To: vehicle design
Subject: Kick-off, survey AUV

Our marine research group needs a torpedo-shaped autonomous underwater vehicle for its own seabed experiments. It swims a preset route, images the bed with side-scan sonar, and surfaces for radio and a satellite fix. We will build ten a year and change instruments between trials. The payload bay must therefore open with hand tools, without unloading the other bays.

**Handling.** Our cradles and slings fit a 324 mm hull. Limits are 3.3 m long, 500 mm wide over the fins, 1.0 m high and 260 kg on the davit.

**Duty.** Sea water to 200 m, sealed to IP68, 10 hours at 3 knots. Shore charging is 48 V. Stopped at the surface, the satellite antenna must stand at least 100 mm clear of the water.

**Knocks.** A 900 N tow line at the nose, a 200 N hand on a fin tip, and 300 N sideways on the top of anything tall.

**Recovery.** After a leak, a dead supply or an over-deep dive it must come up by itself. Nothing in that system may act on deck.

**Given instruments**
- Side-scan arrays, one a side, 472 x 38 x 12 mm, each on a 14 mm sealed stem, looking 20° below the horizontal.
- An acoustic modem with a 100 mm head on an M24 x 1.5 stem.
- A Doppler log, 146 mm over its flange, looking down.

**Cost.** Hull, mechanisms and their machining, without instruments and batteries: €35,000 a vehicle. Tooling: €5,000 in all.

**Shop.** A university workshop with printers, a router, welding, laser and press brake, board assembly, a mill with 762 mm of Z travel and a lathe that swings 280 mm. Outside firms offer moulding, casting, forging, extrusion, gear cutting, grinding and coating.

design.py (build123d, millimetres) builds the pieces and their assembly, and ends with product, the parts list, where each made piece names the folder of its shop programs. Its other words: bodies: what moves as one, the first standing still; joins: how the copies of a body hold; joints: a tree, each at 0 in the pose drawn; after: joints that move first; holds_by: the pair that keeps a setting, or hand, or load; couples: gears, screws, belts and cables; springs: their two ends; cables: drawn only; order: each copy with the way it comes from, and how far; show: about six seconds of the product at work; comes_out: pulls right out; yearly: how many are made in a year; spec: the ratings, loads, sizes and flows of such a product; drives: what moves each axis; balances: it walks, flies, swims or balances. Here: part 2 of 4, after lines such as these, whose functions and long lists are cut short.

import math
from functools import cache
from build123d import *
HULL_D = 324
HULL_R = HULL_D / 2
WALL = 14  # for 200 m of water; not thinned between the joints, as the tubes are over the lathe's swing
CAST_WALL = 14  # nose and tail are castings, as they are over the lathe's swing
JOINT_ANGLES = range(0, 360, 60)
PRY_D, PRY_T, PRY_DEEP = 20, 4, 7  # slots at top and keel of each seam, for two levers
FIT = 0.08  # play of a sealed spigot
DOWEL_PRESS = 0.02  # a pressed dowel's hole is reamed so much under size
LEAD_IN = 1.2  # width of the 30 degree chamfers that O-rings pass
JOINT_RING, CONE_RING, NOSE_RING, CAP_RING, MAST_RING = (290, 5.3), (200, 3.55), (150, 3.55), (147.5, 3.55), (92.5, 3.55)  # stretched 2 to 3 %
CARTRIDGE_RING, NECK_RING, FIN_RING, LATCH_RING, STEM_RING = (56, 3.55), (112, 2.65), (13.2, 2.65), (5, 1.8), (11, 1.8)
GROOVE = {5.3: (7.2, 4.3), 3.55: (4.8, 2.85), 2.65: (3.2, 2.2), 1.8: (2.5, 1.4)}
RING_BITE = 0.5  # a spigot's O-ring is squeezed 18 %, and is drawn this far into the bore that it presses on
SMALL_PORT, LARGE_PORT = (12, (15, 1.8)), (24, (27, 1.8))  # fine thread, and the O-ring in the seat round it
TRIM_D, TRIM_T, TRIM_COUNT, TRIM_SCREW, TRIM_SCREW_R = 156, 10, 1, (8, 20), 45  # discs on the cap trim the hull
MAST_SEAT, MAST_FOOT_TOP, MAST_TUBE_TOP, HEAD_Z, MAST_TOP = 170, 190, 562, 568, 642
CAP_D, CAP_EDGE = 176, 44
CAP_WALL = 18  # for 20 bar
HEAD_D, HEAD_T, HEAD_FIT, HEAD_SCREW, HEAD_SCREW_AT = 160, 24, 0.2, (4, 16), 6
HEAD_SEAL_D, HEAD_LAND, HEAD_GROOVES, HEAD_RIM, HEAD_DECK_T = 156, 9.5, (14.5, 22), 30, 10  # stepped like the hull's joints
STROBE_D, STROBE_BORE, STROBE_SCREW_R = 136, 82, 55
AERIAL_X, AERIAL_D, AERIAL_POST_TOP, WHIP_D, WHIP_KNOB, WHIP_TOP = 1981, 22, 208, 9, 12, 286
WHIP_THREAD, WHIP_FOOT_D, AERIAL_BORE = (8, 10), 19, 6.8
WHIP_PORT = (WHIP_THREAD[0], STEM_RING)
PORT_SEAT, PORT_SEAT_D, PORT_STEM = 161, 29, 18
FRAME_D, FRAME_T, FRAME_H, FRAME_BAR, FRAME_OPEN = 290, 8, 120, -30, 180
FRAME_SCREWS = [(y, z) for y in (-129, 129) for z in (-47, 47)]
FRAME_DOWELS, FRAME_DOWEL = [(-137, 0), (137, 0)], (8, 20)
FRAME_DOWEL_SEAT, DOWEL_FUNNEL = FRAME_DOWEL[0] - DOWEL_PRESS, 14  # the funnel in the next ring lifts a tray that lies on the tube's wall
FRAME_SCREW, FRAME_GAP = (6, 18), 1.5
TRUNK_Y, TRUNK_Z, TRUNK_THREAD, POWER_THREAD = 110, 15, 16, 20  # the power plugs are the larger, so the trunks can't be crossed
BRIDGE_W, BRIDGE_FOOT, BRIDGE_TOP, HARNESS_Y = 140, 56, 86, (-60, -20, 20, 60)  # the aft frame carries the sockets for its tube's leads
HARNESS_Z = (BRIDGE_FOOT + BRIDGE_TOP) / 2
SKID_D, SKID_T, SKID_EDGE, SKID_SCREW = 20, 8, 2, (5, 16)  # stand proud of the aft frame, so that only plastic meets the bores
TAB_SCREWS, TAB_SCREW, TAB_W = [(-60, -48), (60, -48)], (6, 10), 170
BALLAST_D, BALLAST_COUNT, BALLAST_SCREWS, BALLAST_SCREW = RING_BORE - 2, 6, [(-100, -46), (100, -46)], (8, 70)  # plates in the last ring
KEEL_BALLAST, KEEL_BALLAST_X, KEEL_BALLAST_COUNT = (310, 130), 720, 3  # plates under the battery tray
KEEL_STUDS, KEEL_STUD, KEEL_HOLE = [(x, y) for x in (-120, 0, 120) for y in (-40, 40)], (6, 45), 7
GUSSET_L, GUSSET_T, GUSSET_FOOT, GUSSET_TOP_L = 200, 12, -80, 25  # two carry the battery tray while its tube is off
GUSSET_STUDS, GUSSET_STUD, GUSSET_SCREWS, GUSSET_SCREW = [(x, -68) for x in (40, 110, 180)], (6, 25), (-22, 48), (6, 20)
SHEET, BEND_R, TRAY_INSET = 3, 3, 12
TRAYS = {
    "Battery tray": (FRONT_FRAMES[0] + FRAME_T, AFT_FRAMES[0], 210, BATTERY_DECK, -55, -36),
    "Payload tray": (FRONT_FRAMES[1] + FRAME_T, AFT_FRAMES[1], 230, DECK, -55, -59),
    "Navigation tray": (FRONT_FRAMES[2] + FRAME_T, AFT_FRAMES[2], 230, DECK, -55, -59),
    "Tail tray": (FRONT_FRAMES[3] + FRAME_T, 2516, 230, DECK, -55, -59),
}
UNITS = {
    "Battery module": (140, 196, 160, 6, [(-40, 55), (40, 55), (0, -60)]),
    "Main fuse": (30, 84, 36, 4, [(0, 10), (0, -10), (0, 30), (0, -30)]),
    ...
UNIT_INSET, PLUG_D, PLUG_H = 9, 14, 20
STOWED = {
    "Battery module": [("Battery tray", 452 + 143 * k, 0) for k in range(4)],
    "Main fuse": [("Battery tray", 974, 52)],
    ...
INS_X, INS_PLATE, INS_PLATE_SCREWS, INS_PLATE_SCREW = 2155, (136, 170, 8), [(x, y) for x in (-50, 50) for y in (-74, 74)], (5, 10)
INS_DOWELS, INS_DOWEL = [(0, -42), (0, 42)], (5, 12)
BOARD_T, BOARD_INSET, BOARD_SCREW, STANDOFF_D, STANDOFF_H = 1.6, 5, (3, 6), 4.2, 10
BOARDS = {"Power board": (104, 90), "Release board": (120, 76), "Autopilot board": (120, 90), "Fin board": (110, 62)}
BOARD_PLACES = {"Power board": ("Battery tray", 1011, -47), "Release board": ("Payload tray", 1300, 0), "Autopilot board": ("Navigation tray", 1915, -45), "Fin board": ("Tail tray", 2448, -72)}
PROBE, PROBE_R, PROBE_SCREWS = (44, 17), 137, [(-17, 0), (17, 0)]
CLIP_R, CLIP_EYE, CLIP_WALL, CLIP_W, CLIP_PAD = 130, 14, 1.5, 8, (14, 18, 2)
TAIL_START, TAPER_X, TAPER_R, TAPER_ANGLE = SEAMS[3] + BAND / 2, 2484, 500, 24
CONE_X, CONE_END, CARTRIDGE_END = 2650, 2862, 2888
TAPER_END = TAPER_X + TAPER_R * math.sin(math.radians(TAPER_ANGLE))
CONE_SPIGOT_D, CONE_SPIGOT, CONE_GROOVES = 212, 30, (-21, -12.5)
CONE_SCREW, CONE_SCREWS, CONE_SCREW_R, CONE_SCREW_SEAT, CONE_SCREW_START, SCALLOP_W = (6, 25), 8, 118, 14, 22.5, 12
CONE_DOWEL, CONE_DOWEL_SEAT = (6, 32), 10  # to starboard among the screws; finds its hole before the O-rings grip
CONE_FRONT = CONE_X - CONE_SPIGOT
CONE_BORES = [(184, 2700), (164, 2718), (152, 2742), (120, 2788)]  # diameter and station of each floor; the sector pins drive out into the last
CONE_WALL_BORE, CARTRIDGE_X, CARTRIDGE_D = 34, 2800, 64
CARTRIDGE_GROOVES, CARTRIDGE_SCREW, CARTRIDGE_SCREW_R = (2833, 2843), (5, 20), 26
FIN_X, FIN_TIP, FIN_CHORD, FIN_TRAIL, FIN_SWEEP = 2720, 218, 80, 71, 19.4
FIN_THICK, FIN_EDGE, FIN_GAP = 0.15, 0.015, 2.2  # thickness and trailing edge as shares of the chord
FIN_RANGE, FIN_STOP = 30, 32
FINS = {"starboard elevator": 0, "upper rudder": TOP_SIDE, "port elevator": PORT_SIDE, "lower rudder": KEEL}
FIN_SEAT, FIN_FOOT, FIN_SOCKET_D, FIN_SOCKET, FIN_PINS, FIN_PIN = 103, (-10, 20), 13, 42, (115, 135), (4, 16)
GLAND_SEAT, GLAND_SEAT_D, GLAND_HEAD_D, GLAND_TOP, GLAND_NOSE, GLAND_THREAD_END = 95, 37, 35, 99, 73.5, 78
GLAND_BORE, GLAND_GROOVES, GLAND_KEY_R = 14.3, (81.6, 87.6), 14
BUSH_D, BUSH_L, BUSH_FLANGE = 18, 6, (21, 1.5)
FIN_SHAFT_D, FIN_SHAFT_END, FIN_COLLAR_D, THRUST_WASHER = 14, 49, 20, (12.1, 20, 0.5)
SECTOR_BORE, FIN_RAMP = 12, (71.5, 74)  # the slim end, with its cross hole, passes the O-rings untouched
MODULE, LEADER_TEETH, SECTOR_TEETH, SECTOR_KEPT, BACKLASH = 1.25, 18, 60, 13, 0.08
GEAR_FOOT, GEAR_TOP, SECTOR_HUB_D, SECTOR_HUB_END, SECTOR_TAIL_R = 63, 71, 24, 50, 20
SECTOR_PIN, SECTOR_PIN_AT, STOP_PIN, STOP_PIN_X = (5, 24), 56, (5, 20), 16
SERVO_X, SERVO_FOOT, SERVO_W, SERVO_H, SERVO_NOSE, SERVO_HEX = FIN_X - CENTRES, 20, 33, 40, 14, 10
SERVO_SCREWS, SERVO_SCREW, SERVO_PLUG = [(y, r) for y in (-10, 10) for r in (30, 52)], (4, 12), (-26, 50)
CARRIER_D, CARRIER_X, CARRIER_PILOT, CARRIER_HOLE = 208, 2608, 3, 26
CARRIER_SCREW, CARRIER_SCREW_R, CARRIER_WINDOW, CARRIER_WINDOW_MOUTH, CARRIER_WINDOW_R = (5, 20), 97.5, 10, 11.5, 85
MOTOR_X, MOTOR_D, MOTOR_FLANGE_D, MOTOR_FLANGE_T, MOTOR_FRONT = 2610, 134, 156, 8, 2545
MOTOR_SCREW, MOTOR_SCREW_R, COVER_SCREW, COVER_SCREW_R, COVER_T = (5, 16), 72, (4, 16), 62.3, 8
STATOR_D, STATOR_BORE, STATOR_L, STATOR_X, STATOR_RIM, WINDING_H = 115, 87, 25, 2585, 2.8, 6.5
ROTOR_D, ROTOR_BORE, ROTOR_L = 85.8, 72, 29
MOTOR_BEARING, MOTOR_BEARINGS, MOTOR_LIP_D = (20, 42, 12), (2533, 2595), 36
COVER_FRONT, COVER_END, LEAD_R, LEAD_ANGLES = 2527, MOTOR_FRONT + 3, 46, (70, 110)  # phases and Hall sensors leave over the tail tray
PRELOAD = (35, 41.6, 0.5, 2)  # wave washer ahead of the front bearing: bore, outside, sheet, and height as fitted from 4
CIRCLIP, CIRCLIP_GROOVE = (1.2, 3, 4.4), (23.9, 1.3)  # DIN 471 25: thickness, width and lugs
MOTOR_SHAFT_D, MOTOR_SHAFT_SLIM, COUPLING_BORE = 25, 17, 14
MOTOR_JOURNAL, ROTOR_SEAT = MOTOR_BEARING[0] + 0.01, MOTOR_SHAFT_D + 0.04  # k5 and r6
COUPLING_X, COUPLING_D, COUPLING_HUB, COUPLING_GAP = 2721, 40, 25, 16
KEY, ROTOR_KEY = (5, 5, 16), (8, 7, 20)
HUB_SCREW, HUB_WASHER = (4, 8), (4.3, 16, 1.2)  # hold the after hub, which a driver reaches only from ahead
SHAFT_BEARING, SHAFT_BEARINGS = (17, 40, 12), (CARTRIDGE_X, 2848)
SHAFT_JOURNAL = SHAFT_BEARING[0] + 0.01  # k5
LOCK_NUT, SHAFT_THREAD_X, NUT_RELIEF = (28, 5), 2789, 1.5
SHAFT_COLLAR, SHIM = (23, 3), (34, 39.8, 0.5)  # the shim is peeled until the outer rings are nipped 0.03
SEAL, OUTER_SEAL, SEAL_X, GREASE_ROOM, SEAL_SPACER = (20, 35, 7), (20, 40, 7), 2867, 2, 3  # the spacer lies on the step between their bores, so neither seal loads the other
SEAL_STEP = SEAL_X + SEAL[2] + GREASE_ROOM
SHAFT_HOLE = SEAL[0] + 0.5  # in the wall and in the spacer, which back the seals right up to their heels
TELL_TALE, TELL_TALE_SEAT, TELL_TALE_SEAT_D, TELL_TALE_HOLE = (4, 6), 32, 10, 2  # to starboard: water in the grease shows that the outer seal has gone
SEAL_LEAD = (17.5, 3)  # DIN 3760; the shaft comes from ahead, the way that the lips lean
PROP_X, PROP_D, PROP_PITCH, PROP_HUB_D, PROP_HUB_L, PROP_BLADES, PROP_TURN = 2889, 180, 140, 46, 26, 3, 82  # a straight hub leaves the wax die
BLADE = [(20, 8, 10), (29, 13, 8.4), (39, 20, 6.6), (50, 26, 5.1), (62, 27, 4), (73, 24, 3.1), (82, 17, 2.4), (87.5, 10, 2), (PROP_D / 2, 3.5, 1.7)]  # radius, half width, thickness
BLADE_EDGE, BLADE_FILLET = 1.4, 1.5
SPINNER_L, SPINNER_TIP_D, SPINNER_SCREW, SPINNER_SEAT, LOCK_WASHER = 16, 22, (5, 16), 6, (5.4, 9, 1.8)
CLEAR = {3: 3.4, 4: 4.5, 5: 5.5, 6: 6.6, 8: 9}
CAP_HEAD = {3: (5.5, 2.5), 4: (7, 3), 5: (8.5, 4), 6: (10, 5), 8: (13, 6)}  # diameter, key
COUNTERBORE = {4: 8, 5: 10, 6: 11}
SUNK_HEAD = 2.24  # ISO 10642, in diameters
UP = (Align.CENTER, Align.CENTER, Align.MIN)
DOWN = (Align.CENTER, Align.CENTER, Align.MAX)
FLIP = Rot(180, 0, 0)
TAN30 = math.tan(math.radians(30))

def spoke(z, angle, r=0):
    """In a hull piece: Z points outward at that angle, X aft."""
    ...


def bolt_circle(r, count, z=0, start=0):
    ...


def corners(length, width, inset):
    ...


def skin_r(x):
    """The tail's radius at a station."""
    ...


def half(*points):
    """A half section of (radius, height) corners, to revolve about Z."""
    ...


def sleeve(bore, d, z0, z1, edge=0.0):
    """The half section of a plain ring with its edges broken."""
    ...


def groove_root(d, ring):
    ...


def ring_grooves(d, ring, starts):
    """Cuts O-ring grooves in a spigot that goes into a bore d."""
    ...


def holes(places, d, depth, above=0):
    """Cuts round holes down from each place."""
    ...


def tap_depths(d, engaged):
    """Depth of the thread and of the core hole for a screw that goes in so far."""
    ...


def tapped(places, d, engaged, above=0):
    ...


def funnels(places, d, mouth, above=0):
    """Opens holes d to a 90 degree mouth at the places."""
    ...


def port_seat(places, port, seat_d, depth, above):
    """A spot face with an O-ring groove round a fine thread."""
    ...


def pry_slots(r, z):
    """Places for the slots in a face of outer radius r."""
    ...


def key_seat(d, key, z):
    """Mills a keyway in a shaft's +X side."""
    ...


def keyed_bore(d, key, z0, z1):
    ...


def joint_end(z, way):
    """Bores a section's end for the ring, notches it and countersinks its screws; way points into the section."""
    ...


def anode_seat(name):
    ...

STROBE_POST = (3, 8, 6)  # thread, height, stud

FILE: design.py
CAP_H = MAST_TOP - HEAD_Z


def dome(inset):
    with BuildPart() as body:
        Cylinder(CAP_D / 2 - inset, CAP_H - inset, align=UP)
        fillet(body.faces().sort_by(Axis.Z)[-1].edges(), CAP_EDGE - inset)
    return body.part


def make_mast_cap():
    land, r, step = HEAD_D / 2, HEAD_SEAL_D / 2, HEAD_LAND + 0.5
    with BuildPart() as cap:
        add(dome(0))
        add(dome(CAP_WALL), mode=Mode.SUBTRACT)
        revolve(half((0, 0), (land + 0.8, 0), (land, 0.8 / TAN30), (land, step), (r, step + (land - r) / TAN30), (r, HEAD_RIM), (0, HEAD_RIM)), Axis.Z, mode=Mode.SUBTRACT)
        holes([spoke(HEAD_SCREW_AT, a, CAP_D / 2) for a in JOINT_ANGLES], CLEAR[HEAD_SCREW[0]], CAP_WALL)
    return cap.part


AERIAL_H = AERIAL_POST_TOP - PORT_SEAT
THREAD_RELIEF = (2.2, 3)  # under a port thread's diameter, and its width


def make_aerial_post():
    r = SMALL_PORT[0] / 2
    with BuildPart() as post:
        revolve(half((AERIAL_BORE / 2, -PORT_STEM), (r - 1, -PORT_STEM), (r, 1 - PORT_STEM), (r, 0), (AERIAL_D / 2, 0), (AERIAL_D / 2, AERIAL_H - 1), (AERIAL_D / 2 - 1, AERIAL_H), (AERIAL_BORE / 2, AERIAL_H)), Axis.Z)
        revolve(sleeve(SMALL_PORT[0] - THREAD_RELIEF[0], AERIAL_D, -THREAD_RELIEF[1], 0), Axis.Z, mode=Mode.SUBTRACT)
        port_seat([Pos(0, 0, AERIAL_H)], WHIP_PORT, AERIAL_D, tap_depths(*WHIP_THREAD)[0], above=1)
    return post.part


# ================================================================ trays and boards
GUSSET_Y = TRAYS["Battery tray"][2] / 2
GUSSET_HOLES = [(side * (GUSSET_Y + GUSSET_T / 2), z) for side in (1, -1) for z in GUSSET_SCREWS]
POWER_HOLE, SIGNAL_HOLE = (TRUNK_Y, TRUNK_Z), (-TRUNK_Y, TRUNK_Z)
HARNESS_HOLES = [(y, HARNESS_Z) for y in HARNESS_Y]


def frame_holes(*rows):
    """The holes that all frames have, and those rows of points and diameter."""
    for points, d in ((TAB_SCREWS, TAB_SCREW[0]), ([POWER_HOLE], POWER_THREAD), ([SIGNAL_HOLE], TRUNK_THREAD), *rows):
        holes([Pos(x, y, FRAME_T) for x, y in points], d, FRAME_T)


def make_tray_frame():
    with BuildPart() as frame:
        with BuildSketch() as outline:
            Circle(FRAME_D / 2)
            Rectangle(FRAME_D, FRAME_H, mode=Mode.INTERSECT)
            with Locations((0, FRAME_BAR)):
                Rectangle(FRAME_OPEN, FRAME_H, align=(Align.CENTER, Align.MIN), mode=Mode.SUBTRACT)
            fillet([v for v in outline.vertices() if abs(v.Y) > 1], 5)
        extrude(amount=FRAME_T)
        frame_holes((FRAME_SCREWS, CLEAR[FRAME_SCREW[0]]), (GUSSET_HOLES, CLEAR[GUSSET_SCREW[0]]), (BALLAST_SCREWS, BALLAST_SCREW[0]))
    return frame.part


def make_aft_frame():
    """The bridge's shoulders slope, to pass under the leads of the service ports."""
    shoulder = math.sqrt(FRAME_D ** 2 - FRAME_H ** 2) / 2
    with BuildPart() as frame:
        with BuildSketch() as outline:
            with BuildLine():
                Polyline((shoulder, FRAME_H / 2), (BRIDGE_W / 2, BRIDGE_TOP), (-BRIDGE_W / 2, BRIDGE_TOP), (-shoulder, FRAME_H / 2))
                Line((-shoulder, -FRAME_H / 2), (shoulder, -FRAME_H / 2))
                for side in (-1, 1):
                    ThreePointArc((side * shoulder, FRAME_H / 2), (side * FRAME_D / 2, 0), (side * shoulder, -FRAME_H / 2))
            make_face()
            with Locations((0, FRAME_BAR)):
                Rectangle(FRAME_OPEN, BRIDGE_FOOT - FRAME_BAR, align=(Align.CENTER, Align.MIN), mode=Mode.SUBTRACT)
            fillet(outline.vertices(), 5)
        extrude(amount=FRAME_T)
        frame_holes((FRAME_SCREWS, SKID_SCREW[0]), (FRAME_DOWELS, FRAME_DOWEL_SEAT), (HARNESS_HOLES, TRUNK_THREAD))
    return frame.part


def make_skid():
    with BuildPart() as skid:
        revolve(sleeve(0, SKID_D, 0, SKID_T, SKID_EDGE), Axis.Z)
        holes([Pos(0, 0, SKID_T)], CLEAR[SKID_SCREW[0]], SKID_T)
    return skid.part


GUSSET_SEATS = [Pos(0, z, GUSSET_T / 2) * Rot(0, -90, 0) for z in GUSSET_SCREWS]


def make_gusset():
    """Its X counts aft from the frame, and its Y from the hull's axis."""
    flange = TRAYS["Battery tray"][4]
    with BuildPart() as gusset:
        with BuildSketch() as outline:
            Polygon((0, GUSSET_FOOT), (GUSSET_L, GUSSET_FOOT), (GUSSET_L, flange), (GUSSET_TOP_L, FRAME_H / 2), (0, FRAME_H / 2), align=None)
            fillet(outline.vertices(), 3)
        extrude(amount=GUSSET_T)
        holes([Pos(x, z, GUSSET_T) for x, z in GUSSET_STUDS], CLEAR[GUSSET_STUD[0]], GUSSET_T)
        tapped(GUSSET_SEATS, GUSSET_SCREW[0], GUSSET_SCREW[1] - FRAME_T)
    return gusset.part


def make_keel_ballast():
    with BuildPart() as plate:
        with BuildSketch():
            RectangleRounded(*KEEL_BALLAST, 5)
        extrude(amount=TRIM_T)
        holes([Pos(x, y, TRIM_T) for x, y in KEEL_STUDS], KEEL_HOLE, TRIM_T)
    return plate.part


def make_ballast_plate():
    """Lies low in a joint ring's bore, on the frame behind it."""
    with BuildPart() as plate:
        with BuildSketch() as outline:
            Circle(BALLAST_D / 2)
            with Locations((0, FRAME_BAR)):
                Rectangle(BALLAST_D, BALLAST_D, align=(Align.CENTER, Align.MIN), mode=Mode.SUBTRACT)
            fillet([v for v in outline.vertices() if abs(v.Y - FRAME_BAR) < 0.01], 5)
        extrude(amount=TRIM_T)
        holes([Pos(x, y, TRIM_T) for x, y in BALLAST_SCREWS], TRIM_T, TRIM_T)
    return plate.part


def unit_screws(name):
    return corners(*UNITS[name][:2], UNIT_INSET)


def deck_holes(tray):
    """Station, offset and diameter of each hole in a tray's deck."""
    found = [(x + a, y + b, CLEAR[UNITS[name][3]]) for name, places in STOWED.items() for on, x, y in places if on == tray for a, b in unit_screws(name)]
    found += [(x + a, y + b, STANDOFF_D) for name, (on, x, y) in BOARD_PLACES.items() if on == tray for a, b in corners(*BOARDS[name], BOARD_INSET)]  # clinched standoffs
    if tray == "Navigation tray":
        found += [(INS_X + a, b, CLEAR[INS_PLATE_SCREW[0]]) for a, b in INS_PLATE_SCREWS] + [(INS_X + a, b, 14) for a, b in unit_screws("Inertial unit")]
    if tray == "Battery tray":
        found += [(KEEL_BALLAST_X + a, b, KEEL_STUD[0]) for a, b in KEEL_STUDS]  # clinched studs
    return found


def flange_holes(tray):
    """Station, height and diameter of each hole in both side flanges."""
    return [(TRAYS[tray][0] + x, z, GUSSET_STUD[0]) for x, z in GUSSET_STUDS if tray == "Battery tray"]


def bent_section(plane, a, b, deck, edge, both=True):
    """A deck from a to b whose ends are bent toward the height edge."""
    way = 1 if edge > deck else -1
    outer = deck - SHEET * (way > 0)
    with BuildSketch(plane) as section:
        for inset, mode in ((0, Mode.ADD), (SHEET, Mode.SUBTRACT)):
            end, level = b - inset if both else b + 50, outer + way * inset
            with BuildLine():
                FilletPolyline((a + inset, edge), (a + inset, level), (end, level), (end, edge), radius=BEND_R + SHEET - inset)
                Line((end, edge), (a + inset, edge))
            make_face(mode=mode)
        with Locations((a, deck)):
            Rectangle(b - a, HULL_D, align=(Align.MIN, Align.CENTER), mode=Mode.INTERSECT)
    return section.sketch


def tray(name):
    """A folded tray; its X counts in stations and its Z from the hull's axis. The tail tray has a front tab only."""
    first, last, width, deck, sides, tabs = TRAYS[name]
    both = name != "Tail tray"
    with BuildPart() as folded:
        extrude(bent_section(Plane.YZ.offset(first + TRAY_INSET), -width / 2, width / 2, deck, sides), amount=last - first - TRAY_INSET * (1 + both), dir=(1, 0, 0))
        extrude(bent_section(Plane.XZ, first, last, deck, tabs, both), amount=TAB_W / 2, both=True)
        for x, y, d in deck_holes(name):
            holes([Pos(x, y, deck)], d, SHEET)
        for x, z, d in flange_holes(name):
            holes([Pos(x, width / 2, z) * Rot(-90, 0, 0)], d, width)
        holes([Pos(x, y, z) * Rot(0, 90, 0) for x in (first + SHEET, last)[:1 + both] for y, z in TAB_SCREWS], CLEAR[TAB_SCREW[0]], SHEET)
    return folded.part


def make_battery_tray():
    return tray("Battery tray")


def make_payload_tray():
    return tray("Payload tray")


def make_navigation_tray():
    return tray("Navigation tray")


def make_tail_tray():
    return tray("Tail tray")


def make_inertial_plate():
    length, width, thick = INS_PLATE
    with BuildPart() as plate:
        with BuildSketch():
            RectangleRounded(length, width, 8)
        extrude(amount=thick)
        for points, d in ((INS_PLATE_SCREWS, INS_PLATE_SCREW[0]), (unit_screws("Inertial unit"), CLEAR[UNITS["Inertial unit"][3]]), (INS_DOWELS, INS_DOWEL[0] - DOWEL_PRESS)):
            holes([Pos(x, y, thick) for x, y in points], d, thick)
    return plate.part


BOARD_HOLE, BOARD_CORNER = 3.2, 2


def bare_board(size, screws):
    with BuildPart() as board:
        with BuildSketch():
            RectangleRounded(*size, BOARD_CORNER)
            with Locations(*screws):
                Circle(BOARD_HOLE / 2, mode=Mode.SUBTRACT)
        extrude(amount=BOARD_T)
    return board.part


def make_power_board():
    return bare_board(BOARDS["Power board"], corners(*BOARDS["Power board"], BOARD_INSET))


def make_release_board():
    return bare_board(BOARDS["Release board"], corners(*BOARDS["Release board"], BOARD_INSET))


def make_autopilot_board():
    return bare_board(BOARDS["Autopilot board"], corners(*BOARDS["Autopilot board"], BOARD_INSET))


def make_fin_board():
    return bare_board(BOARDS["Fin board"], corners(*BOARDS["Fin board"], BOARD_INSET))


def make_leak_probe():
    return bare_board(PROBE, PROBE_SCREWS)


def make_strobe_board():
    with BuildPart() as board:
        revolve(sleeve(STROBE_BORE, STROBE_D, 0, BOARD_T), Axis.Z)
        holes(bolt_circle(STROBE_SCREW_R, 4, BOARD_T, 45), BOARD_HOLE, BOARD_T)
    return board.part


# ================================================================ tail; the Z of these pieces counts in stations
def tail_section(inset, front, end):
    """The half section within the tail's skin, or within a surface that lies inset under it."""
    arc = TAPER_R - inset
    last = min(end, TAPER_END)
    bend = [(HULL_R - TAPER_R + math.sqrt(arc ** 2 - (x - TAPER_X) ** 2), x) for x in (max(front, TAPER_X), (max(front, TAPER_X) + last) / 2, last)]
    with BuildSketch(Plane.XZ) as section:
        with BuildLine():
            ThreePointArc(*bend)
            Polyline(bend[2], *[(skin_r(end), end)] * (end > last), (0, end), (0, front), *[(HULL_R - inset, front)] * (front < TAPER_X), bend[0])
        make_face()
    return section.sketch


def tail_room(front):
    with BuildPart() as room:
        revolve(tail_section(CAST_WALL, front, CONE_FRONT), Axis.Z)
        fillet(room.faces().sort_by(Axis.Z)[-1].edges(), 10)
    return room.part


CONE_DOWEL_AT = Pos(CONE_SCREW_R, 0, CONE_X)
CONE_DOWEL_HOLE = (CONE_DOWEL[0] + 0.2, CONE_DOWEL[1] - CONE_DOWEL_SEAT + 1)
CONE_DOWEL_MOUTH = 8


def make_tail_shell():
    r = CONE_SPIGOT_D / 2
    with BuildPart() as shell:
        revolve(tail_section(0, TAIL_START, CONE_X), Axis.Z)
        add(tail_room(TAIL_START), mode=Mode.SUBTRACT)
        revolve(half((0, CONE_FRONT), (r, CONE_FRONT), (r, CONE_X - LEAD_IN / TAN30), (r + LEAD_IN, CONE_X), (0, CONE_X)), Axis.Z, mode=Mode.SUBTRACT)
        joint_end(TAIL_START, 1)
        tapped(bolt_circle(CONE_SCREW_R, CONE_SCREWS, CONE_X, CONE_SCREW_START), CONE_SCREW[0], CONE_SCREW[1] - CONE_SCREW_SEAT)
        holes([CONE_DOWEL_AT], *CONE_DOWEL_HOLE)
        funnels([CONE_DOWEL_AT], CONE_DOWEL_HOLE[0], CONE_DOWEL_MOUTH)
        holes(pry_slots(skin_r(CONE_X), CONE_X), PRY_D, PRY_T)
        anode_seat("Tail shell")
    return shell.part


STOP_R = (GEAR_FOOT + GEAR_TOP) / 2
STOP_FLOOR, STOP_END = CONE_BORES[2][1], FIN_X + STOP_PIN_X + STOP_PIN[1]
CONE_WALL_X = CONE_BORES[-1][1]
CARRIER_SCREW_IN = CARRIER_SCREW[1] - (CONE_FRONT - CARRIER_X)


def make_tail_cone():
    r, starts = (CONE_SPIGOT_D - FIT) / 2, [CONE_FRONT] + [x for _, x in CONE_BORES]
    room = [point for (d, end), start in zip(CONE_BORES, starts) for point in ((d / 2, start), (d / 2, end))]
    with BuildPart() as cone:
        revolve(tail_section(0, CONE_X, CONE_END), Axis.Z)
        revolve(half((0, CONE_FRONT), (r - LEAD_IN, CONE_FRONT), (r, CONE_FRONT + LEAD_IN / TAN30), (r, CONE_X), (0, CONE_X)), Axis.Z)
        revolve(half((0, CONE_FRONT), *room, (CONE_WALL_BORE / 2, CONE_WALL_X), (CONE_WALL_BORE / 2, CARTRIDGE_X), (CARTRIDGE_D / 2, CARTRIDGE_X),
                     (CARTRIDGE_D / 2, CONE_END - LEAD_IN / TAN30), (CARTRIDGE_D / 2 + LEAD_IN, CONE_END), (0, CONE_END)), Axis.Z, mode=Mode.SUBTRACT)
        ring_grooves(CONE_SPIGOT_D, CONE_RING, [CONE_X + z for z in CONE_GROOVES])
        seats = bolt_circle(CONE_SCREW_R, CONE_SCREWS, CONE_X + CONE_SCREW_SEAT, CONE_SCREW_START)
        with BuildSketch(Plane.XY.offset(CONE_X + CONE_SCREW_SEAT)):  # an open scallop for each screw's head
            with PolarLocations(CONE_SCREW_R + SCALLOP_W / 2, CONE_SCREWS, CONE_SCREW_START):
                SlotCenterToCenter(SCALLOP_W, SCALLOP_W)
        extrude(amount=CONE_END - CONE_X, mode=Mode.SUBTRACT)
        holes(seats, CLEAR[CONE_SCREW[0]], CONE_SCREW_SEAT)
        holes([CONE_DOWEL_AT * FLIP], CONE_DOWEL[0] - DOWEL_PRESS, CONE_DOWEL_SEAT)
        port_seat([spoke(FIN_X, a, GLAND_SEAT) for a in FINS.values()], LARGE_PORT, GLAND_SEAT_D, GLAND_SEAT - GEAR_TOP, above=25)
        tapped([at * FLIP for at in bolt_circle(CARRIER_SCREW_R, 4, CONE_FRONT, 22.5)], CARRIER_SCREW[0], CARRIER_SCREW_IN)
        holes(bolt_circle(CARTRIDGE_SCREW_R, 4, CARTRIDGE_X, 45), CLEAR[CARTRIDGE_SCREW[0]], CARTRIDGE_X - CONE_WALL_X)
        holes(bolt_circle(STOP_R, 4, STOP_END), STOP_PIN[0] - DOWEL_PRESS, STOP_END - STOP_FLOOR)
    return cone.part


# ---------------------------------------------------------------- fins; Z is the radius from the hull's axis, X points aft
def fin_chord(r):
    return FIN_CHORD + (FIN_TIP - r) * math.tan(math.radians(FIN_SWEEP))


def fin_root(x):
    return skin_r(FIN_X + x) + FIN_GAP


def foil(r, share):
    """A point of the NACA section at that radius, so far along the chord."""
    thick = 5 * FIN_THICK * (0.2969 * math.sqrt(share) - 0.126 * share - 0.3516 * share ** 2 + 0.2843 * share ** 3 - 0.1036 * share ** 4) + FIN_EDGE / 2 * share
    return Vector(FIN_TRAIL - (1 - share) * fin_chord(r), thick * fin_chord(r), r)


FIN_LOW, FIN_FILLET = 70, 3.5

def make_fin():
    shares = [(k / 16) ** 2 for k in range(17)]
    with BuildPart() as fin:
        for r in (FIN_LOW, FIN_TIP):
            with BuildSketch(Plane.XY.offset(r)):
                with BuildLine():
                    side = [(foil(r, s).X, foil(r, s).Y) for s in shares]
                    Spline(*[(x, -y) for x, y in side[:0:-1]], *side)
                    Line(side[-1], (side[-1][0], -side[-1][1]))
                make_face()
        loft(ruled=True)
        with BuildSketch(Plane.XZ) as under:  # the root follows the cone, and has a flat foot on the shaft's collar
            lead, (a, b), end = -FIN_TRAIL, FIN_FOOT, FIN_TRAIL + 5
            Polygon((lead, 0), (end, 0), (end, fin_root(end)), (b + 4, fin_root(b + 4)), (b, FIN_SEAT), (a, FIN_SEAT), (a - 3, fin_root(a - 3)), (lead, fin_root(lead)), align=None)
            fillet([v for v in under.vertices() if min(abs(v.X - b), abs(v.X - a + 3)) < 0.01], FIN_FILLET)
        extrude(amount=FIN_CHORD, both=True, mode=Mode.SUBTRACT)
        holes([Pos(0, 0, FIN_SEAT) * FLIP], FIN_SOCKET_D, FIN_SOCKET + 2)
        holes([spoke(r, 90, FIN_PIN[1]) for r in FIN_PINS], FIN_PIN[0], 2 * FIN_PIN[1])
    return fin.part


FIN_COLLAR, FIN_JOURNAL, SECTOR_SEAT = GLAND_TOP + BUSH_FLANGE[1], FIN_SHAFT_D - 0.03, SECTOR_BORE - 0.03


def make_fin_shaft():
    seat, r, tang, top = SECTOR_SEAT / 2, FIN_JOURNAL / 2, (FIN_SOCKET_D - 0.03) / 2, FIN_SEAT + FIN_SOCKET
    with BuildPart() as shaft:
        revolve(half((0, FIN_SHAFT_END), (seat - 0.5, FIN_SHAFT_END), (seat, FIN_SHAFT_END + 1), (seat, FIN_RAMP[0]), (r, FIN_RAMP[1]), (r, FIN_COLLAR),
                     (FIN_COLLAR_D / 2, FIN_COLLAR), (FIN_COLLAR_D / 2, FIN_SEAT), (tang, FIN_SEAT), (tang, top - 0.8), (tang - 0.8, top), (0, top)), Axis.Z)
        holes([spoke(z, 90, r) for z in FIN_PINS], FIN_PIN[0], 2 * r)
        holes([spoke(SECTOR_PIN_AT, 0, r)], SECTOR_PIN[0], 2 * r)
    return shaft.part


GLAND_GROOVE = (FIN_SHAFT_D + 2 * GROOVE[FIN_RING[1]][1], GROOVE[FIN_RING[1]][0])
GLAND_KEY = (3, 2)  # holes for a pin spanner


def make_fin_gland():
    r, nose = LARGE_PORT[0] / 2, (LARGE_PORT[0] - THREAD_RELIEF[0]) / 2
    with BuildPart() as gland:
        revolve(half((GLAND_BORE / 2, GLAND_NOSE), (nose, GLAND_NOSE), (nose, GLAND_THREAD_END - 1), (r, GLAND_THREAD_END), (r, GLAND_SEAT - THREAD_RELIEF[1]), (nose, GLAND_SEAT - THREAD_RELIEF[1]), (nose, GLAND_SEAT),
                     (GLAND_HEAD_D / 2, GLAND_SEAT), (GLAND_HEAD_D / 2, GLAND_TOP - 0.5), (GLAND_HEAD_D / 2 - 0.5, GLAND_TOP), (GLAND_BORE / 2, GLAND_TOP)), Axis.Z)
        holes([Pos(0, 0, GLAND_TOP), Pos(0, 0, GLAND_NOSE) * FLIP], BUSH_D, BUSH_L)
        for z in GLAND_GROOVES:
            revolve(sleeve(0, GLAND_GROOVE[0], z, z + GLAND_GROOVE[1]), Axis.Z, mode=Mode.SUBTRACT)
        holes(bolt_circle(GLAND_KEY_R, 2, GLAND_TOP), *GLAND_KEY)
    return gland.part


BUSH_BORE, BUSH_LOW = FIN_SHAFT_D + 0.14, 0.3 - BUSH_L


def make_fin_bush():
    r, low = (BUSH_D + 0.08) / 2, BUSH_LOW
    with BuildPart() as bush:
        revolve(half((BUSH_BORE / 2, low), (r - 0.4, low), (r, low + 0.7), (r, 0), (BUSH_FLANGE[0] / 2, 0), (BUSH_FLANGE[0] / 2, BUSH_FLANGE[1]), (BUSH_BORE / 2 + 0.5, BUSH_FLANGE[1]), (BUSH_BORE / 2, BUSH_FLANGE[1] - 0.5)), Axis.Z)
    return bush.part


def gear_outline(teeth, z):
    """Involute teeth of 20 degrees, the first on +X."""
    pitch, pressure = MODULE * teeth / 2, math.radians(20)
    base, root, tip = pitch * math.cos(pressure), pitch - 1.25 * MODULE, pitch + MODULE
    involute = lambda a: math.tan(a) - a
    spread = lambda r: (math.pi * MODULE / 2 - BACKLASH) / (2 * pitch) + involute(pressure) - involute(math.acos(min(base / r, 1)))
    at = lambda r, a: (r * math.cos(a), r * math.sin(a))
    radii = [max(base, root) + (tip - max(base, root)) * k / 4 for k in range(5)]
    with BuildSketch(Plane.XY.offset(z)) as outline:
        with BuildLine():
            for k in range(teeth):
                a, step = 2 * math.pi * k / teeth, 2 * math.pi / teeth
                for side in (-1, 1):
                    Spline(*[at(r, a + side * spread(r)) for r in radii])
                    if base > root:
                        Line(at(root, a + side * spread(base)), at(base, a + side * spread(base)))
                ThreePointArc(at(tip, a - spread(tip)), at(tip, a), at(tip, a + spread(tip)))
                ThreePointArc(at(root, a + spread(root)), at(root, a + step / 2), at(root, a + step - spread(root)))
        make_face()
    return outline.sketch


def make_leader_gear():
    with BuildPart() as gear:
        extrude(gear_outline(LEADER_TEETH, GEAR_FOOT), amount=GEAR_TOP - GEAR_FOOT, dir=(0, 0, 1))
        with BuildSketch(Plane.XY.offset(GEAR_FOOT)):
            RegularPolygon(SERVO_HEX / 2, 6, major_radius=False)
        extrude(amount=GEAR_TOP - GEAR_FOOT, mode=Mode.SUBTRACT)
    return gear.part


def sector_outline():
    """What is kept of the wheel: the teeth that mesh, and two lugs that meet the stop pin."""
    fan, far = math.radians(180 * SECTOR_KEPT / SECTOR_TEETH), MODULE * SECTOR_TEETH
    stop, side = math.radians(FIN_STOP), STOP_PIN[0] / 2
    with BuildSketch(Plane.XY.offset(GEAR_FOOT)) as outline:
        Circle(SECTOR_TAIL_R)
        flank = (far * math.cos(stop) - side * math.sin(stop), far * math.sin(stop) + side * math.cos(stop))
        Polygon((-side / math.sin(stop), 0), (flank[0], -flank[1]), flank, align=None, mode=Mode.SUBTRACT)
        Circle(SECTOR_HUB_D / 2 + 0.5)
        Polygon((0, 0), (-far * math.cos(fan), far * math.sin(fan)), (-far * math.cos(fan), -far * math.sin(fan)), align=None)
        fillet([v for v in outline.vertices() if math.hypot(v.X, v.Y) < SECTOR_TAIL_R - 1 or -SECTOR_TAIL_R < v.X < 0], 2.6)
    return outline.sketch


def make_sector_gear():
    with BuildPart() as gear:
        extrude(gear_outline(SECTOR_TEETH, GEAR_FOOT), amount=GEAR_TOP - GEAR_FOOT, dir=(0, 0, 1))
        extrude(sector_outline(), amount=GEAR_TOP - GEAR_FOOT, dir=(0, 0, 1), mode=Mode.INTERSECT)
        revolve(sleeve(0, SECTOR_HUB_D, SECTOR_HUB_END, GEAR_FOOT), Axis.Z)
        holes([Pos(0, 0, GEAR_TOP)], SECTOR_BORE, GEAR_TOP)
        holes([spoke(SECTOR_PIN_AT, 0, SECTOR_HUB_D / 2)], SECTOR_PIN[0], SECTOR_HUB_D)
    return gear.part


# ---------------------------------------------------------------- carrier, motor and shaft line; Z counts in stations
SERVO_CORNER = 3.5
SERVO_SEATS = [Rot(0, 0, a) * Pos(r, y, CONE_FRONT - 6) for a in FINS.values() for y, r in SERVO_SCREWS]


def make_servo_carrier():
    r, end = (CONE_BORES[0][0] - 0.1) / 2, CONE_FRONT + CARRIER_PILOT
    with BuildPart() as carrier:
        revolve(half((CARRIER_HOLE / 2, MOTOR_X), (MOTOR_FLANGE_D / 2, MOTOR_X), (MOTOR_FLANGE_D / 2, CARRIER_X), (CARRIER_D / 2 - 0.5, CARRIER_X), (CARRIER_D / 2, CARRIER_X + 0.5), (CARRIER_D / 2, CONE_FRONT),
                     (r, CONE_FRONT), (r, end - 0.8), (r - 0.8, end), (CARRIER_HOLE / 2, end)), Axis.Z)
        with BuildSketch(Plane.XY.offset(CONE_FRONT)):  # a pocket locates each servo
            with PolarLocations(SERVO_FOOT + SERVO_H / 2, len(FINS)):
                RectangleRounded(SERVO_H + 0.1, SERVO_W + 0.1, SERVO_CORNER)
        extrude(amount=CARRIER_PILOT, mode=Mode.SUBTRACT)
        holes(SERVO_SEATS, COUNTERBORE[SERVO_SCREW[0]], 10)
        holes(SERVO_SEATS, CLEAR[SERVO_SCREW[0]], 0, above=10)
        holes(bolt_circle(CARRIER_SCREW_R, 4, end, 22.5), CLEAR[CARRIER_SCREW[0]], end - CARRIER_X)
        windows = bolt_circle(CARRIER_WINDOW_R, 4, end, 45)
        holes(windows, CARRIER_WINDOW, end - CARRIER_X)
        funnels(windows + [at * Pos(0, 0, CARRIER_X - end) * FLIP for at in windows], CARRIER_WINDOW, CARRIER_WINDOW_MOUTH)
        holes(bolt_circle(MOTOR_SCREW_R, 4, end), MOTOR_SCREW[0], end - CARRIER_X)
    return carrier.part


def make_motor_housing():
    seat, r, flange = MOTOR_BEARINGS[1], (STATOR_D + 0.05) / 2, (MOTOR_FLANGE_D - 0.1) / 2
    with BuildPart() as housing:
        revolve(half((r + 0.5, MOTOR_FRONT), (MOTOR_D / 2, MOTOR_FRONT), (MOTOR_D / 2, MOTOR_X - MOTOR_FLANGE_T), (flange, MOTOR_X - MOTOR_FLANGE_T), (flange, MOTOR_X - 0.5), (flange - 0.5, MOTOR_X), (MOTOR_LIP_D / 2, MOTOR_X),
                     (MOTOR_LIP_D / 2, seat + MOTOR_BEARING[2]), (MOTOR_BEARING[1] / 2, seat + MOTOR_BEARING[2]), (MOTOR_BEARING[1] / 2, seat + 0.5), (MOTOR_BEARING[1] / 2 + 0.5, seat),
                     (r - 1.8, seat), (r - 1.8, STATOR_X), (r, STATOR_X), (r, MOTOR_FRONT + 0.5)), Axis.Z)
        holes(bolt_circle(MOTOR_SCREW_R, 4, MOTOR_X), CLEAR[MOTOR_SCREW[0]], MOTOR_FLANGE_T)
        tapped([at * FLIP for at in bolt_circle(COVER_SCREW_R, 4, MOTOR_FRONT, 45)], COVER_SCREW[0], COVER_SCREW[1] - COVER_T)
    return housing.part


COVER_FLOOR = MOTOR_BEARINGS[0] - PRELOAD[3]
LEAD_SEATS = [spoke(MOTOR_FRONT - COVER_T, a, LEAD_R) * Rot(0, -90, 0) for a in LEAD_ANGLES]


def make_motor_cover():
    r, face, end = (STATOR_D - 0.02) / 2, MOTOR_FRONT - COVER_T, COVER_END
    with BuildPart() as cover:
        revolve(half((0, COVER_FRONT), (24, COVER_FRONT), (24 + face - COVER_FRONT, face), (MOTOR_D / 2 - 0.5, face), (MOTOR_D / 2, face + 0.5), (MOTOR_D / 2, MOTOR_FRONT), (r, MOTOR_FRONT), (r, end - 0.5), (r - 0.5, end),
                     (MOTOR_BEARING[1] / 2 + 0.5, end), (MOTOR_BEARING[1] / 2, end - 0.5), (MOTOR_BEARING[1] / 2, COVER_FLOOR), (0, COVER_FLOOR)), Axis.Z)
        holes(bolt_circle(COVER_SCREW_R, 4, MOTOR_FRONT, 45), CLEAR[COVER_SCREW[0]], COVER_T)
        holes(LEAD_SEATS, TRUNK_THREAD, end - face)
    return cover.part


ROTOR_X = STATOR_X - (STATOR_L + ROTOR_L) / 2
HUB_END = ROTOR_X + ROTOR_L + 3
ROTOR_KEY_X = ROTOR_X + 16
MOTOR_SHAFT_END = COUPLING_X + COUPLING_HUB
SHAFT_START = MOTOR_SHAFT_END + COUPLING_GAP
COUPLING_KEYS = (COUPLING_X + COUPLING_HUB / 2, SHAFT_START + COUPLING_HUB / 2)
PROP_KEY_X, SHAFT_END = PROP_X + KEY[2] / 2 + 1, PROP_X + PROP_HUB_L - 1


def make_rotor_hub():
    r = (ROTOR_BORE - 0.04) / 2
    with BuildPart() as hub:
        revolve(half((0, ROTOR_X), (r - 0.8, ROTOR_X), (r, ROTOR_X + 0.8), (r, ROTOR_X + ROTOR_L), (r + 3, ROTOR_X + ROTOR_L), (r + 3, HUB_END), (0, HUB_END)), Axis.Z)
        keyed_bore(MOTOR_SHAFT_D, ROTOR_KEY, ROTOR_X, HUB_END)
    return hub.part


def make_motor_shaft():
    journal, seat, slim, end = MOTOR_JOURNAL / 2, ROTOR_SEAT / 2, MOTOR_SHAFT_SLIM / 2, (COUPLING_BORE - 0.02) / 2
    front, aft = MOTOR_BEARINGS
    with BuildPart() as shaft:
        revolve(half((0, front), (journal - 0.5, front), (journal, front + 0.5), (journal, front + MOTOR_BEARING[2]), (seat - 0.5, front + MOTOR_BEARING[2]), (seat, front + MOTOR_BEARING[2] + 1), (seat, HUB_END),
                     (seat + 2, HUB_END), (seat + 2, aft - 2), (seat, aft - 2), (seat, aft), (journal, aft), (journal, aft + MOTOR_BEARING[2] + 1), (slim, aft + MOTOR_BEARING[2] + 4), (slim, COUPLING_X),
                     (end, COUPLING_X), (end, MOTOR_SHAFT_END - 0.8), (end - 0.8, MOTOR_SHAFT_END), (0, MOTOR_SHAFT_END)), Axis.Z)
        revolve(sleeve(CIRCLIP_GROOVE[0], MOTOR_SHAFT_D + 1, ROTOR_X - CIRCLIP_GROOVE[1], ROTOR_X), Axis.Z, mode=Mode.SUBTRACT)
        key_seat(MOTOR_SHAFT_D, ROTOR_KEY, ROTOR_KEY_X)
        key_seat(COUPLING_BORE, KEY, COUPLING_KEYS[0])
    return shaft.part


BEARING_END = SHAFT_BEARINGS[1] + SHAFT_BEARING[2]
BORE_END, COLLAR_END = BEARING_END + SHIM[2], BEARING_END + SHAFT_COLLAR[1]
CARTRIDGE_SEAM = 0.2
CARTRIDGE_SCREW_IN = CARTRIDGE_SCREW[1] - (CARTRIDGE_X - CONE_WALL_X)
TELL_TALE_AT = spoke(SEAL_STEP - GREASE_ROOM, 0, TELL_TALE_SEAT)


def make_end_cone():
    r, shoulder, bore = (CARTRIDGE_D - FIT) / 2, CONE_END + CARTRIDGE_SEAM, SHAFT_BEARING[1] / 2
    with BuildPart() as cone:
        revolve(half((bore + 0.5, CARTRIDGE_X), (r - 1, CARTRIDGE_X), (r, CARTRIDGE_X + 1 / TAN30), (r, shoulder), (skin_r(shoulder + 1), shoulder), (skin_r(shoulder + 1), shoulder + 1), (skin_r(CARTRIDGE_END), CARTRIDGE_END),
                     (OUTER_SEAL[1] / 2 + 0.5, CARTRIDGE_END), (OUTER_SEAL[1] / 2, CARTRIDGE_END - 1), (OUTER_SEAL[1] / 2, SEAL_STEP), (SEAL[1] / 2 + 0.5, SEAL_STEP), (SEAL[1] / 2, SEAL_STEP - 1),
                     (SEAL[1] / 2, SEAL_X), (SHAFT_HOLE / 2, SEAL_X), (SHAFT_HOLE / 2, COLLAR_END + 1), (CONE_WALL_BORE / 2, COLLAR_END + 1),
                     (CONE_WALL_BORE / 2, BORE_END), (bore, BORE_END), (bore, CARTRIDGE_X + 0.5)), Axis.Z)
        ring_grooves(CARTRIDGE_D, CARTRIDGE_RING, CARTRIDGE_GROOVES)
        tapped([at * FLIP for at in bolt_circle(CARTRIDGE_SCREW_R, 4, CARTRIDGE_X, 45)], CARTRIDGE_SCREW[0], CARTRIDGE_SCREW_IN)
        holes([TELL_TALE_AT], TELL_TALE_SEAT_D, 0, above=TELL_TALE_SEAT_D)
        tapped([TELL_TALE_AT], *TELL_TALE)
        holes([TELL_TALE_AT], TELL_TALE_HOLE, TELL_TALE_SEAT - SHAFT_HOLE / 2)
    return cone.part


SPACER_L = SHAFT_BEARINGS[1] - SHAFT_BEARINGS[0] - SHAFT_BEARING[2]
# bore, outside, length
SPACERS = {"Outer spacer": (CONE_WALL_BORE, SHAFT_BEARING[1] - 0.1, SPACER_L), "Inner spacer": (SHAFT_BEARING[0] + 0.1, 23, SPACER_L), "Seal spacer": (SHAFT_HOLE, OUTER_SEAL[1] - 0.1, SEAL_SPACER)}


def spacer(name):
    bore, d, length = SPACERS[name]
    with BuildPart() as ring:
        revolve(sleeve(bore, d, 0, length), Axis.Z)
    return ring.part


def make_outer_spacer():
    return spacer("Outer spacer")


def make_inner_spacer():
    return spacer("Inner spacer")


def make_seal_spacer():
    return spacer("Seal spacer")


SHAFT_THREAD_END = CARTRIDGE_X + 1
SPINNER_SCREW_IN, HUB_SCREW_IN = SPINNER_SCREW[1] - SPINNER_SEAT - LOCK_WASHER[2] - 1, HUB_SCREW[1] - HUB_WASHER[2]


def make_propeller_shaft():
    end, seat, collar, track = (COUPLING_BORE - 0.02) / 2, SHAFT_BEARING[0] / 2, SHAFT_COLLAR[0] / 2, SEAL[0] / 2
    with BuildPart() as shaft:
        revolve(half((0, SHAFT_START), (end - 0.8, SHAFT_START), (end, SHAFT_START + 0.8), (end, SHAFT_START + COUPLING_HUB), (seat - 1, SHAFT_START + COUPLING_HUB), (seat - 1, SHAFT_THREAD_X - 1), (seat, SHAFT_THREAD_X), (seat, SHAFT_THREAD_END), (SHAFT_JOURNAL / 2, SHAFT_THREAD_END), (SHAFT_JOURNAL / 2, BEARING_END),
                     (collar, BEARING_END), (collar, COLLAR_END), (track, COLLAR_END), (track, PROP_X - SEAL_LEAD[1]), (SEAL_LEAD[0] / 2, PROP_X), (end, PROP_X), (end, SHAFT_END - 0.8), (end - 0.8, SHAFT_END), (0, SHAFT_END)), Axis.Z)
        revolve(sleeve(SHAFT_BEARING[0] - NUT_RELIEF, SEAL[0], SHAFT_THREAD_END - 1, SHAFT_THREAD_END + 1), Axis.Z, mode=Mode.SUBTRACT)
        key_seat(COUPLING_BORE, KEY, COUPLING_KEYS[1])
        key_seat(COUPLING_BORE, KEY, PROP_KEY_X)
        tapped([Pos(0, 0, SHAFT_END)], SPINNER_SCREW[0], SPINNER_SCREW_IN)
        tapped([Pos(0, 0, SHAFT_START) * FLIP], HUB_SCREW[0], HUB_SCREW_IN)
    return shaft.part


def blade_rise(r):
    """Slope of the right-handed pitch line at a radius."""
    return PROP_PITCH / (2 * math.pi * r)


@cache
def propeller_blank():
    """Hub and blades as cast, about the hub's middle."""
    with BuildPart() as blade:
        for r, wide, thick in BLADE:
            with BuildSketch(Plane.YZ.offset(r)):
                with BuildLine():
                    rise, edge = wide * blade_rise(r), BLADE_EDGE / 2
                    for side in (1, -1):
                        Spline((-side * wide, side * (edge - rise)), (0, side * thick / 2), (side * wide, side * (edge + rise)))
                        Line((side * wide, side * rise + edge), (side * wide, side * rise - edge))
                make_face()
        loft()
    with BuildPart() as blank:
        Cylinder(PROP_HUB_D / 2, PROP_HUB_L)
        with PolarLocations(0, PROP_BLADES):
            add(blade.part)
        fillet(blank.edges(Select.NEW), BLADE_FILLET)
    return blank.part


def make_propeller():
    with BuildPart() as propeller:
        add(propeller_blank())
        keyed_bore(COUPLING_BORE, KEY, -PROP_HUB_L / 2, PROP_HUB_L / 2)
    return propeller.part


def make_spinner():
    with BuildPart() as spinner:
        revolve(half((0, 0), (PROP_HUB_D / 2, 0), (PROP_HUB_D / 2, 1.5), (SPINNER_TIP_D / 2, SPINNER_L), (0, SPINNER_L)), Axis.Z)
        fillet(spinner.faces().sort_by(Axis.Z)[-1].edges(), 4)
        holes([Pos(0, 0, SPINNER_SEAT)], COUNTERBORE[SPINNER_SCREW[0]], 0, above=SPINNER_L)
        holes([Pos(0, 0, SPINNER_SEAT)], CLEAR[SPINNER_SCREW[0]], SPINNER_SEAT)
    return spinner.part


# ================================================================ bought parts
def hex_socket(across, top, depth):
    with BuildSketch(Plane.XY.offset(top)) as socket:
        RegularPolygon(across / 2, 6, major_radius=False)
    extrude(socket.sketch, amount=-depth, mode=Mode.SUBTRACT)


def shank(d, length):
    return [(0, -length), (0.4 * d, -length), (d / 2, 0.1 * d - length)]


def make_cap_screw(d, length):
    head, key = CAP_HEAD[d]
    with BuildPart() as screw:
        revolve(half(*shank(d, length), (d / 2, 0), (head / 2, 0), (head / 2, 0.9 * d), (head / 2 - 0.1 * d, d), (0, d)), Axis.Z)
        hex_socket(key, d, 0.55 * d)
    return screw.part


def make_sunk_screw(d, length):
    head = SUNK_HEAD * d / 2
    with BuildPart() as screw:
        revolve(half(*shank(d, length), (d / 2, d / 2 - head), (head, 0), (0, 0)), Axis.Z)
        hex_socket({4: 2.5, 5: 3, 6: 4, 8: 5}[d], 0, 0.44 * d)
    return screw.part


def make_button_screw(d, length):
    head, height = 0.95 * d, 0.55 * d
    with BuildPart() as screw:
        revolve(half(*shank(d, length), (d / 2, 0), (head, 0), (head, 0.15 * height), (0.9 * head, 0.4 * height), (0.4 * head, height), (0, height)), Axis.Z)
        hex_socket(0.625 * d, height, 0.35 * d)
    return screw.part


def make_stud(d, length):
    """A self-clinching stud, flush with the sheet's far face."""
    with BuildPart() as stud:
        revolve(half((0, 0), (d / 2, 0), (d / 2, length - 0.1 * d), (0.4 * d, length), (0, length)), Axis.Z)
    return stud.part


def make_stud_nut():
    """ISO 7040 M6."""
    with BuildPart() as nut:
        with BuildSketch():
            RegularPolygon(10 / 2, 6, major_radius=False)
        extrude(amount=5.2)
        revolve(sleeve(0, 11.6, 0, 5.2, 0.8), Axis.Z, mode=Mode.INTERSECT)
        revolve(half((0, 5.2), (4.7, 5.2), (4, 7), (0, 7)), Axis.Z)
        holes([Pos(0, 0, 7)], GUSSET_STUD[0], 7)
    return nut.part


def make_set_screw(d, length):
    with BuildPart() as screw:
        revolve(half(*shank(d, length), (d / 2, 0), (0, 0)), Axis.Z)
        hex_socket(d / 2, 0, 0.6 * d)
    return screw.part


def make_dowel(d, length):
    with BuildPart() as pin:
        revolve(sleeve(0, d, 0, length, 0.1 * d), Axis.Z)
    return pin.part


def make_spring_pin(d, length):
    """ISO 8752, as it sits in its hole."""
    wall = d / 5
    with BuildPart() as pin:
        Cylinder(d / 2, length, align=DOWN)
        chamfer(pin.edges().filter_by(GeomType.CIRCLE), wall, wall / 2)
        holes([Pos()], d - 2 * wall, length)
        Box(0.12 * d, d, length, align=(Align.CENTER, Align.MAX, Align.MAX), mode=Mode.SUBTRACT)  # the slot lies in the line of the load
    return pin.part


def make_wave_washer():
    bore, d, sheet, high = PRELOAD
    wave, turns = (high - sheet) / 2, [math.radians(a) for a in range(0, 360, 10)]
    rims = [Edge.make_spline([(r * math.cos(a), r * math.sin(a), wave + wave * math.cos(3 * a)) for a in turns], periodic=True) for r in (bore / 2, d / 2)]
    with BuildPart() as washer:
        extrude(Face.make_surface_from_curves(*rims), amount=sheet, dir=(0, 0, 1))
    return washer.part


def make_circlip():
    (thick, wide, lug), r = CIRCLIP, CIRCLIP_GROOVE[0] / 2
    with BuildPart() as clip:
        with BuildSketch():
            with Locations((0, 0.2 * wide)):
                Circle(r + 0.8 * wide)
            Rectangle(12, r + lug, align=(Align.CENTER, Align.MAX))
            Circle(r + lug, mode=Mode.INTERSECT)
            Circle(r, mode=Mode.SUBTRACT)
            Rectangle(4.2, 2 * r, align=(Align.CENTER, Align.MAX), mode=Mode.SUBTRACT)
            with Locations((-4.1, -13.7), (4.1, -13.7)):
                Circle(1, mode=Mode.SUBTRACT)  # for the pliers
        extrude(amount=thick)
    return clip.part


def make_cable_gland():
    r, bore = TRUNK_THREAD / 2, 5
    with BuildPart() as gland:
        revolve(half((bore, -8), (r, -8), (r, 0), (7.6, 0), (7.6, 5.5), (10.6, 5.5), (10.6, 19), (10, 20), (7.6, 25), (bore, 25)), Axis.Z)
        with BuildSketch():
            RegularPolygon(19 / 2, 6, major_radius=False)
            Circle(bore, mode=Mode.SUBTRACT)
        extrude(amount=3.5)
    return gland.part


def make_power_gland():
    r, bore = POWER_THREAD / 2, 6.9
    with BuildPart() as gland:
        revolve(half((bore, -8), (r, -8), (r, 0), (10.6, 0), (10.6, 7.5), (12.5, 7.5), (12.5, 19), (11, 24), (7.7, 27), (bore, 27)), Axis.Z)
        with BuildSketch():
            RegularPolygon(25 / 2, 6, major_radius=False)
            Circle(bore, mode=Mode.SUBTRACT)
        extrude(amount=6.5)
    return gland.part


def make_cable_clip():
    """About the middle of its eye, with Z toward the tube's wall; the pad takes the wall's curve."""
    (length, width, thick), wall = CLIP_PAD, HULL_R - WALL
    with BuildPart() as clip:
        with BuildSketch(Plane.YZ):
            with Locations((0, -CLIP_R)):
                Circle(wall)
                Circle(wall - thick, mode=Mode.SUBTRACT)
            Rectangle(width, wall, align=(Align.CENTER, Align.MIN), mode=Mode.INTERSECT)
        extrude(amount=length / 2, both=True)
        with BuildSketch(Plane.YZ):
            Circle(CLIP_EYE / 2 + CLIP_WALL)
            Rectangle(2 * thick, wall - CLIP_R - thick / 2, align=(Align.CENTER, Align.MIN))
            Circle(CLIP_EYE / 2, mode=Mode.SUBTRACT)
            Rectangle(0.5, CLIP_EYE, align=(Align.CENTER, Align.MAX), mode=Mode.SUBTRACT)  # where the gate snaps shut
        extrude(amount=CLIP_W / 2, both=True)
    return clip.part


def make_washer(bore, d, thick):
    with BuildPart() as washer:
        revolve(sleeve(bore, d, 0, thick), Axis.Z)
    return washer.part


def make_o_ring(bore, cord):
    with BuildPart() as ring:
        Torus((bore + cord) / 2, cord / 2)
    return ring.part


def make_stretched_ring(d, ring):
    """An O-ring as it sits on a spigot d: stretched onto its groove's root and flattened by the bore, with its volume kept."""
    (bore, cord), root = ring, groove_root(d, ring)
    high = GROOVE[cord][1] + RING_BITE
    wide = cord ** 2 * (bore + cord) / (root + high) / high
    with BuildPart() as seal:
        with BuildSketch(Plane.XZ):
            with Locations(((root + high) / 2, 0)):
                Ellipse(high / 2, wide / 2)
        revolve(axis=Axis.Z)
    return seal.part


def make_key(width, height, length):
    with BuildPart() as key:
        with BuildSketch():
            SlotOverall(length, width)
        extrude(amount=height)
    return key.part


def make_hex_post():
    d, height, stud = STROBE_POST
    with BuildPart() as post:
        with BuildSketch():
            RegularPolygon(5.5 / 2, 6, major_radius=False)
        extrude(amount=height)
        Cylinder(d / 2, stud, align=DOWN)
        holes([Pos(0, 0, height)], d, stud)
    return post.part


def race_d(bore, d):
    return bore + 0.32 * (d - bore)


def make_inner_ring(bore, d, width):
    return make_washer(bore, race_d(bore, d), width)


def make_outer_ring(bore, d, width):
    a, b = race_d(bore, d) / 2 + 0.25, d / 2 - 0.16 * (d - bore)
    with BuildPart() as ring:
        revolve(half((a, 0.3), (b, 0.3), (b, 0), (d / 2, 0), (d / 2, width), (b, width), (b, width - 0.3), (a, width - 0.3)), Axis.Z)
    return ring.part


def make_lip_seal(bore, d, w):
    r, h = bore / 2, (d - bore) / 2
    case = [(0.93, 0), (1, 0.1), (1, 0.9), (0.93, 1), (0.76, 1), (0.72, 0.95), (0.72, 0.28)]
    lip = [(0.3, 0.28), (0.25, 0.42), (0.36, 0.6), (0.36, 0.88), (0.3, 0.95), (0.23, 0.95), (0, 0.72), (0.205, 0.28), (0.22, 0)]
    with BuildPart() as seal:
        revolve(half(*[(r + a * h, b * w) for a, b in case], *[(r + a * w, b * w) for a, b in lip]), Axis.Z)
    return seal.part


def make_lock_nut():
    d, thick = LOCK_NUT
    with BuildPart() as nut:
        revolve(half((SHAFT_BEARING[0] / 2, 0), (d / 2, 0), (d / 2, thick - 2), (d / 2 - 2, thick), (SHAFT_BEARING[0] / 2, thick)), Axis.Z)
        with PolarLocations(d / 2, 4):
            Box(4, 4, 2 * thick, mode=Mode.SUBTRACT)
    return nut.part


SET_SCREW, SPIDER_BORE = (5, 10), 18


def jaws(z, height, start):
    """Three jaws of 30 degrees."""
    with BuildPart() as three:
        revolve(sleeve(SPIDER_BORE + 6, COUPLING_D, z, z + height), Axis.Z, 30)
    return [Rot(0, 0, start + 120 * k) * three.part for k in range(3)]


def make_coupling_hub():
    with BuildPart() as hub:
        Cylinder(COUPLING_D / 2, COUPLING_HUB, align=UP)
        add(jaws(COUPLING_HUB, COUPLING_GAP - 2, 15))
        keyed_bore(COUPLING_BORE, KEY, 0, COUPLING_HUB)
        holes([spoke(COUPLING_HUB / 2, 0, COUPLING_D / 2)], SET_SCREW[0], COUPLING_D / 2)
    return hub.part


def make_coupling_spider():
    with BuildPart() as spider:
        revolve(sleeve(SPIDER_BORE, COUPLING_D, 0, COUPLING_GAP), Axis.Z)
        add(jaws(0, COUPLING_GAP, 15) + jaws(0, COUPLING_GAP, -45), mode=Mode.SUBTRACT)
    return spider.part


def make_motor_stack():
    with BuildPart() as stack:
        revolve(sleeve(STATOR_BORE, STATOR_D, 0, STATOR_L), Axis.Z)
        with PolarLocations(STATOR_BORE / 2, 24):
            Box(2.4, 1.2, STATOR_L, align=UP, mode=Mode.SUBTRACT)  # slot mouths
    return stack.part


def make_motor_windings():
    inner, outer = STATOR_BORE + 2.6, STATOR_D - 2 * STATOR_RIM
    with BuildPart() as windings:
        for z in (-WINDING_H, STATOR_L):
            revolve(sleeve(inner, outer, z, z + WINDING_H, 2), Axis.Z)
        with Locations((0, 0, -WINDING_H), (0, 0, STATOR_L + WINDING_H)):
            with PolarLocations((inner + outer) / 4, 24, 7.5):
                Box(12, 1.3, 1.5 * WINDING_H, mode=Mode.SUBTRACT)  # between the coils
    return windings.part


def make_motor_leads():
    """The board with the Hall sensors, and the ends of the three phases."""
    top = STATOR_L + WINDING_H
    with BuildPart() as leads:
        revolve(sleeve(STATOR_BORE + 0.8, 2 * LEAD_R + 12, top, top + 1.2), Axis.Z)
        phases, sensors = (Rot(0, 0, -a) * Pos(LEAD_R, 0, top) for a in LEAD_ANGLES)
        with Locations(*[phases * Pos(0, 3 * k) for k in (-1, 0, 1)]):
            Cylinder(1.3, 4, align=UP)
        with Locations(sensors):
            Box(3, 8, 3, align=UP)
    return leads.part
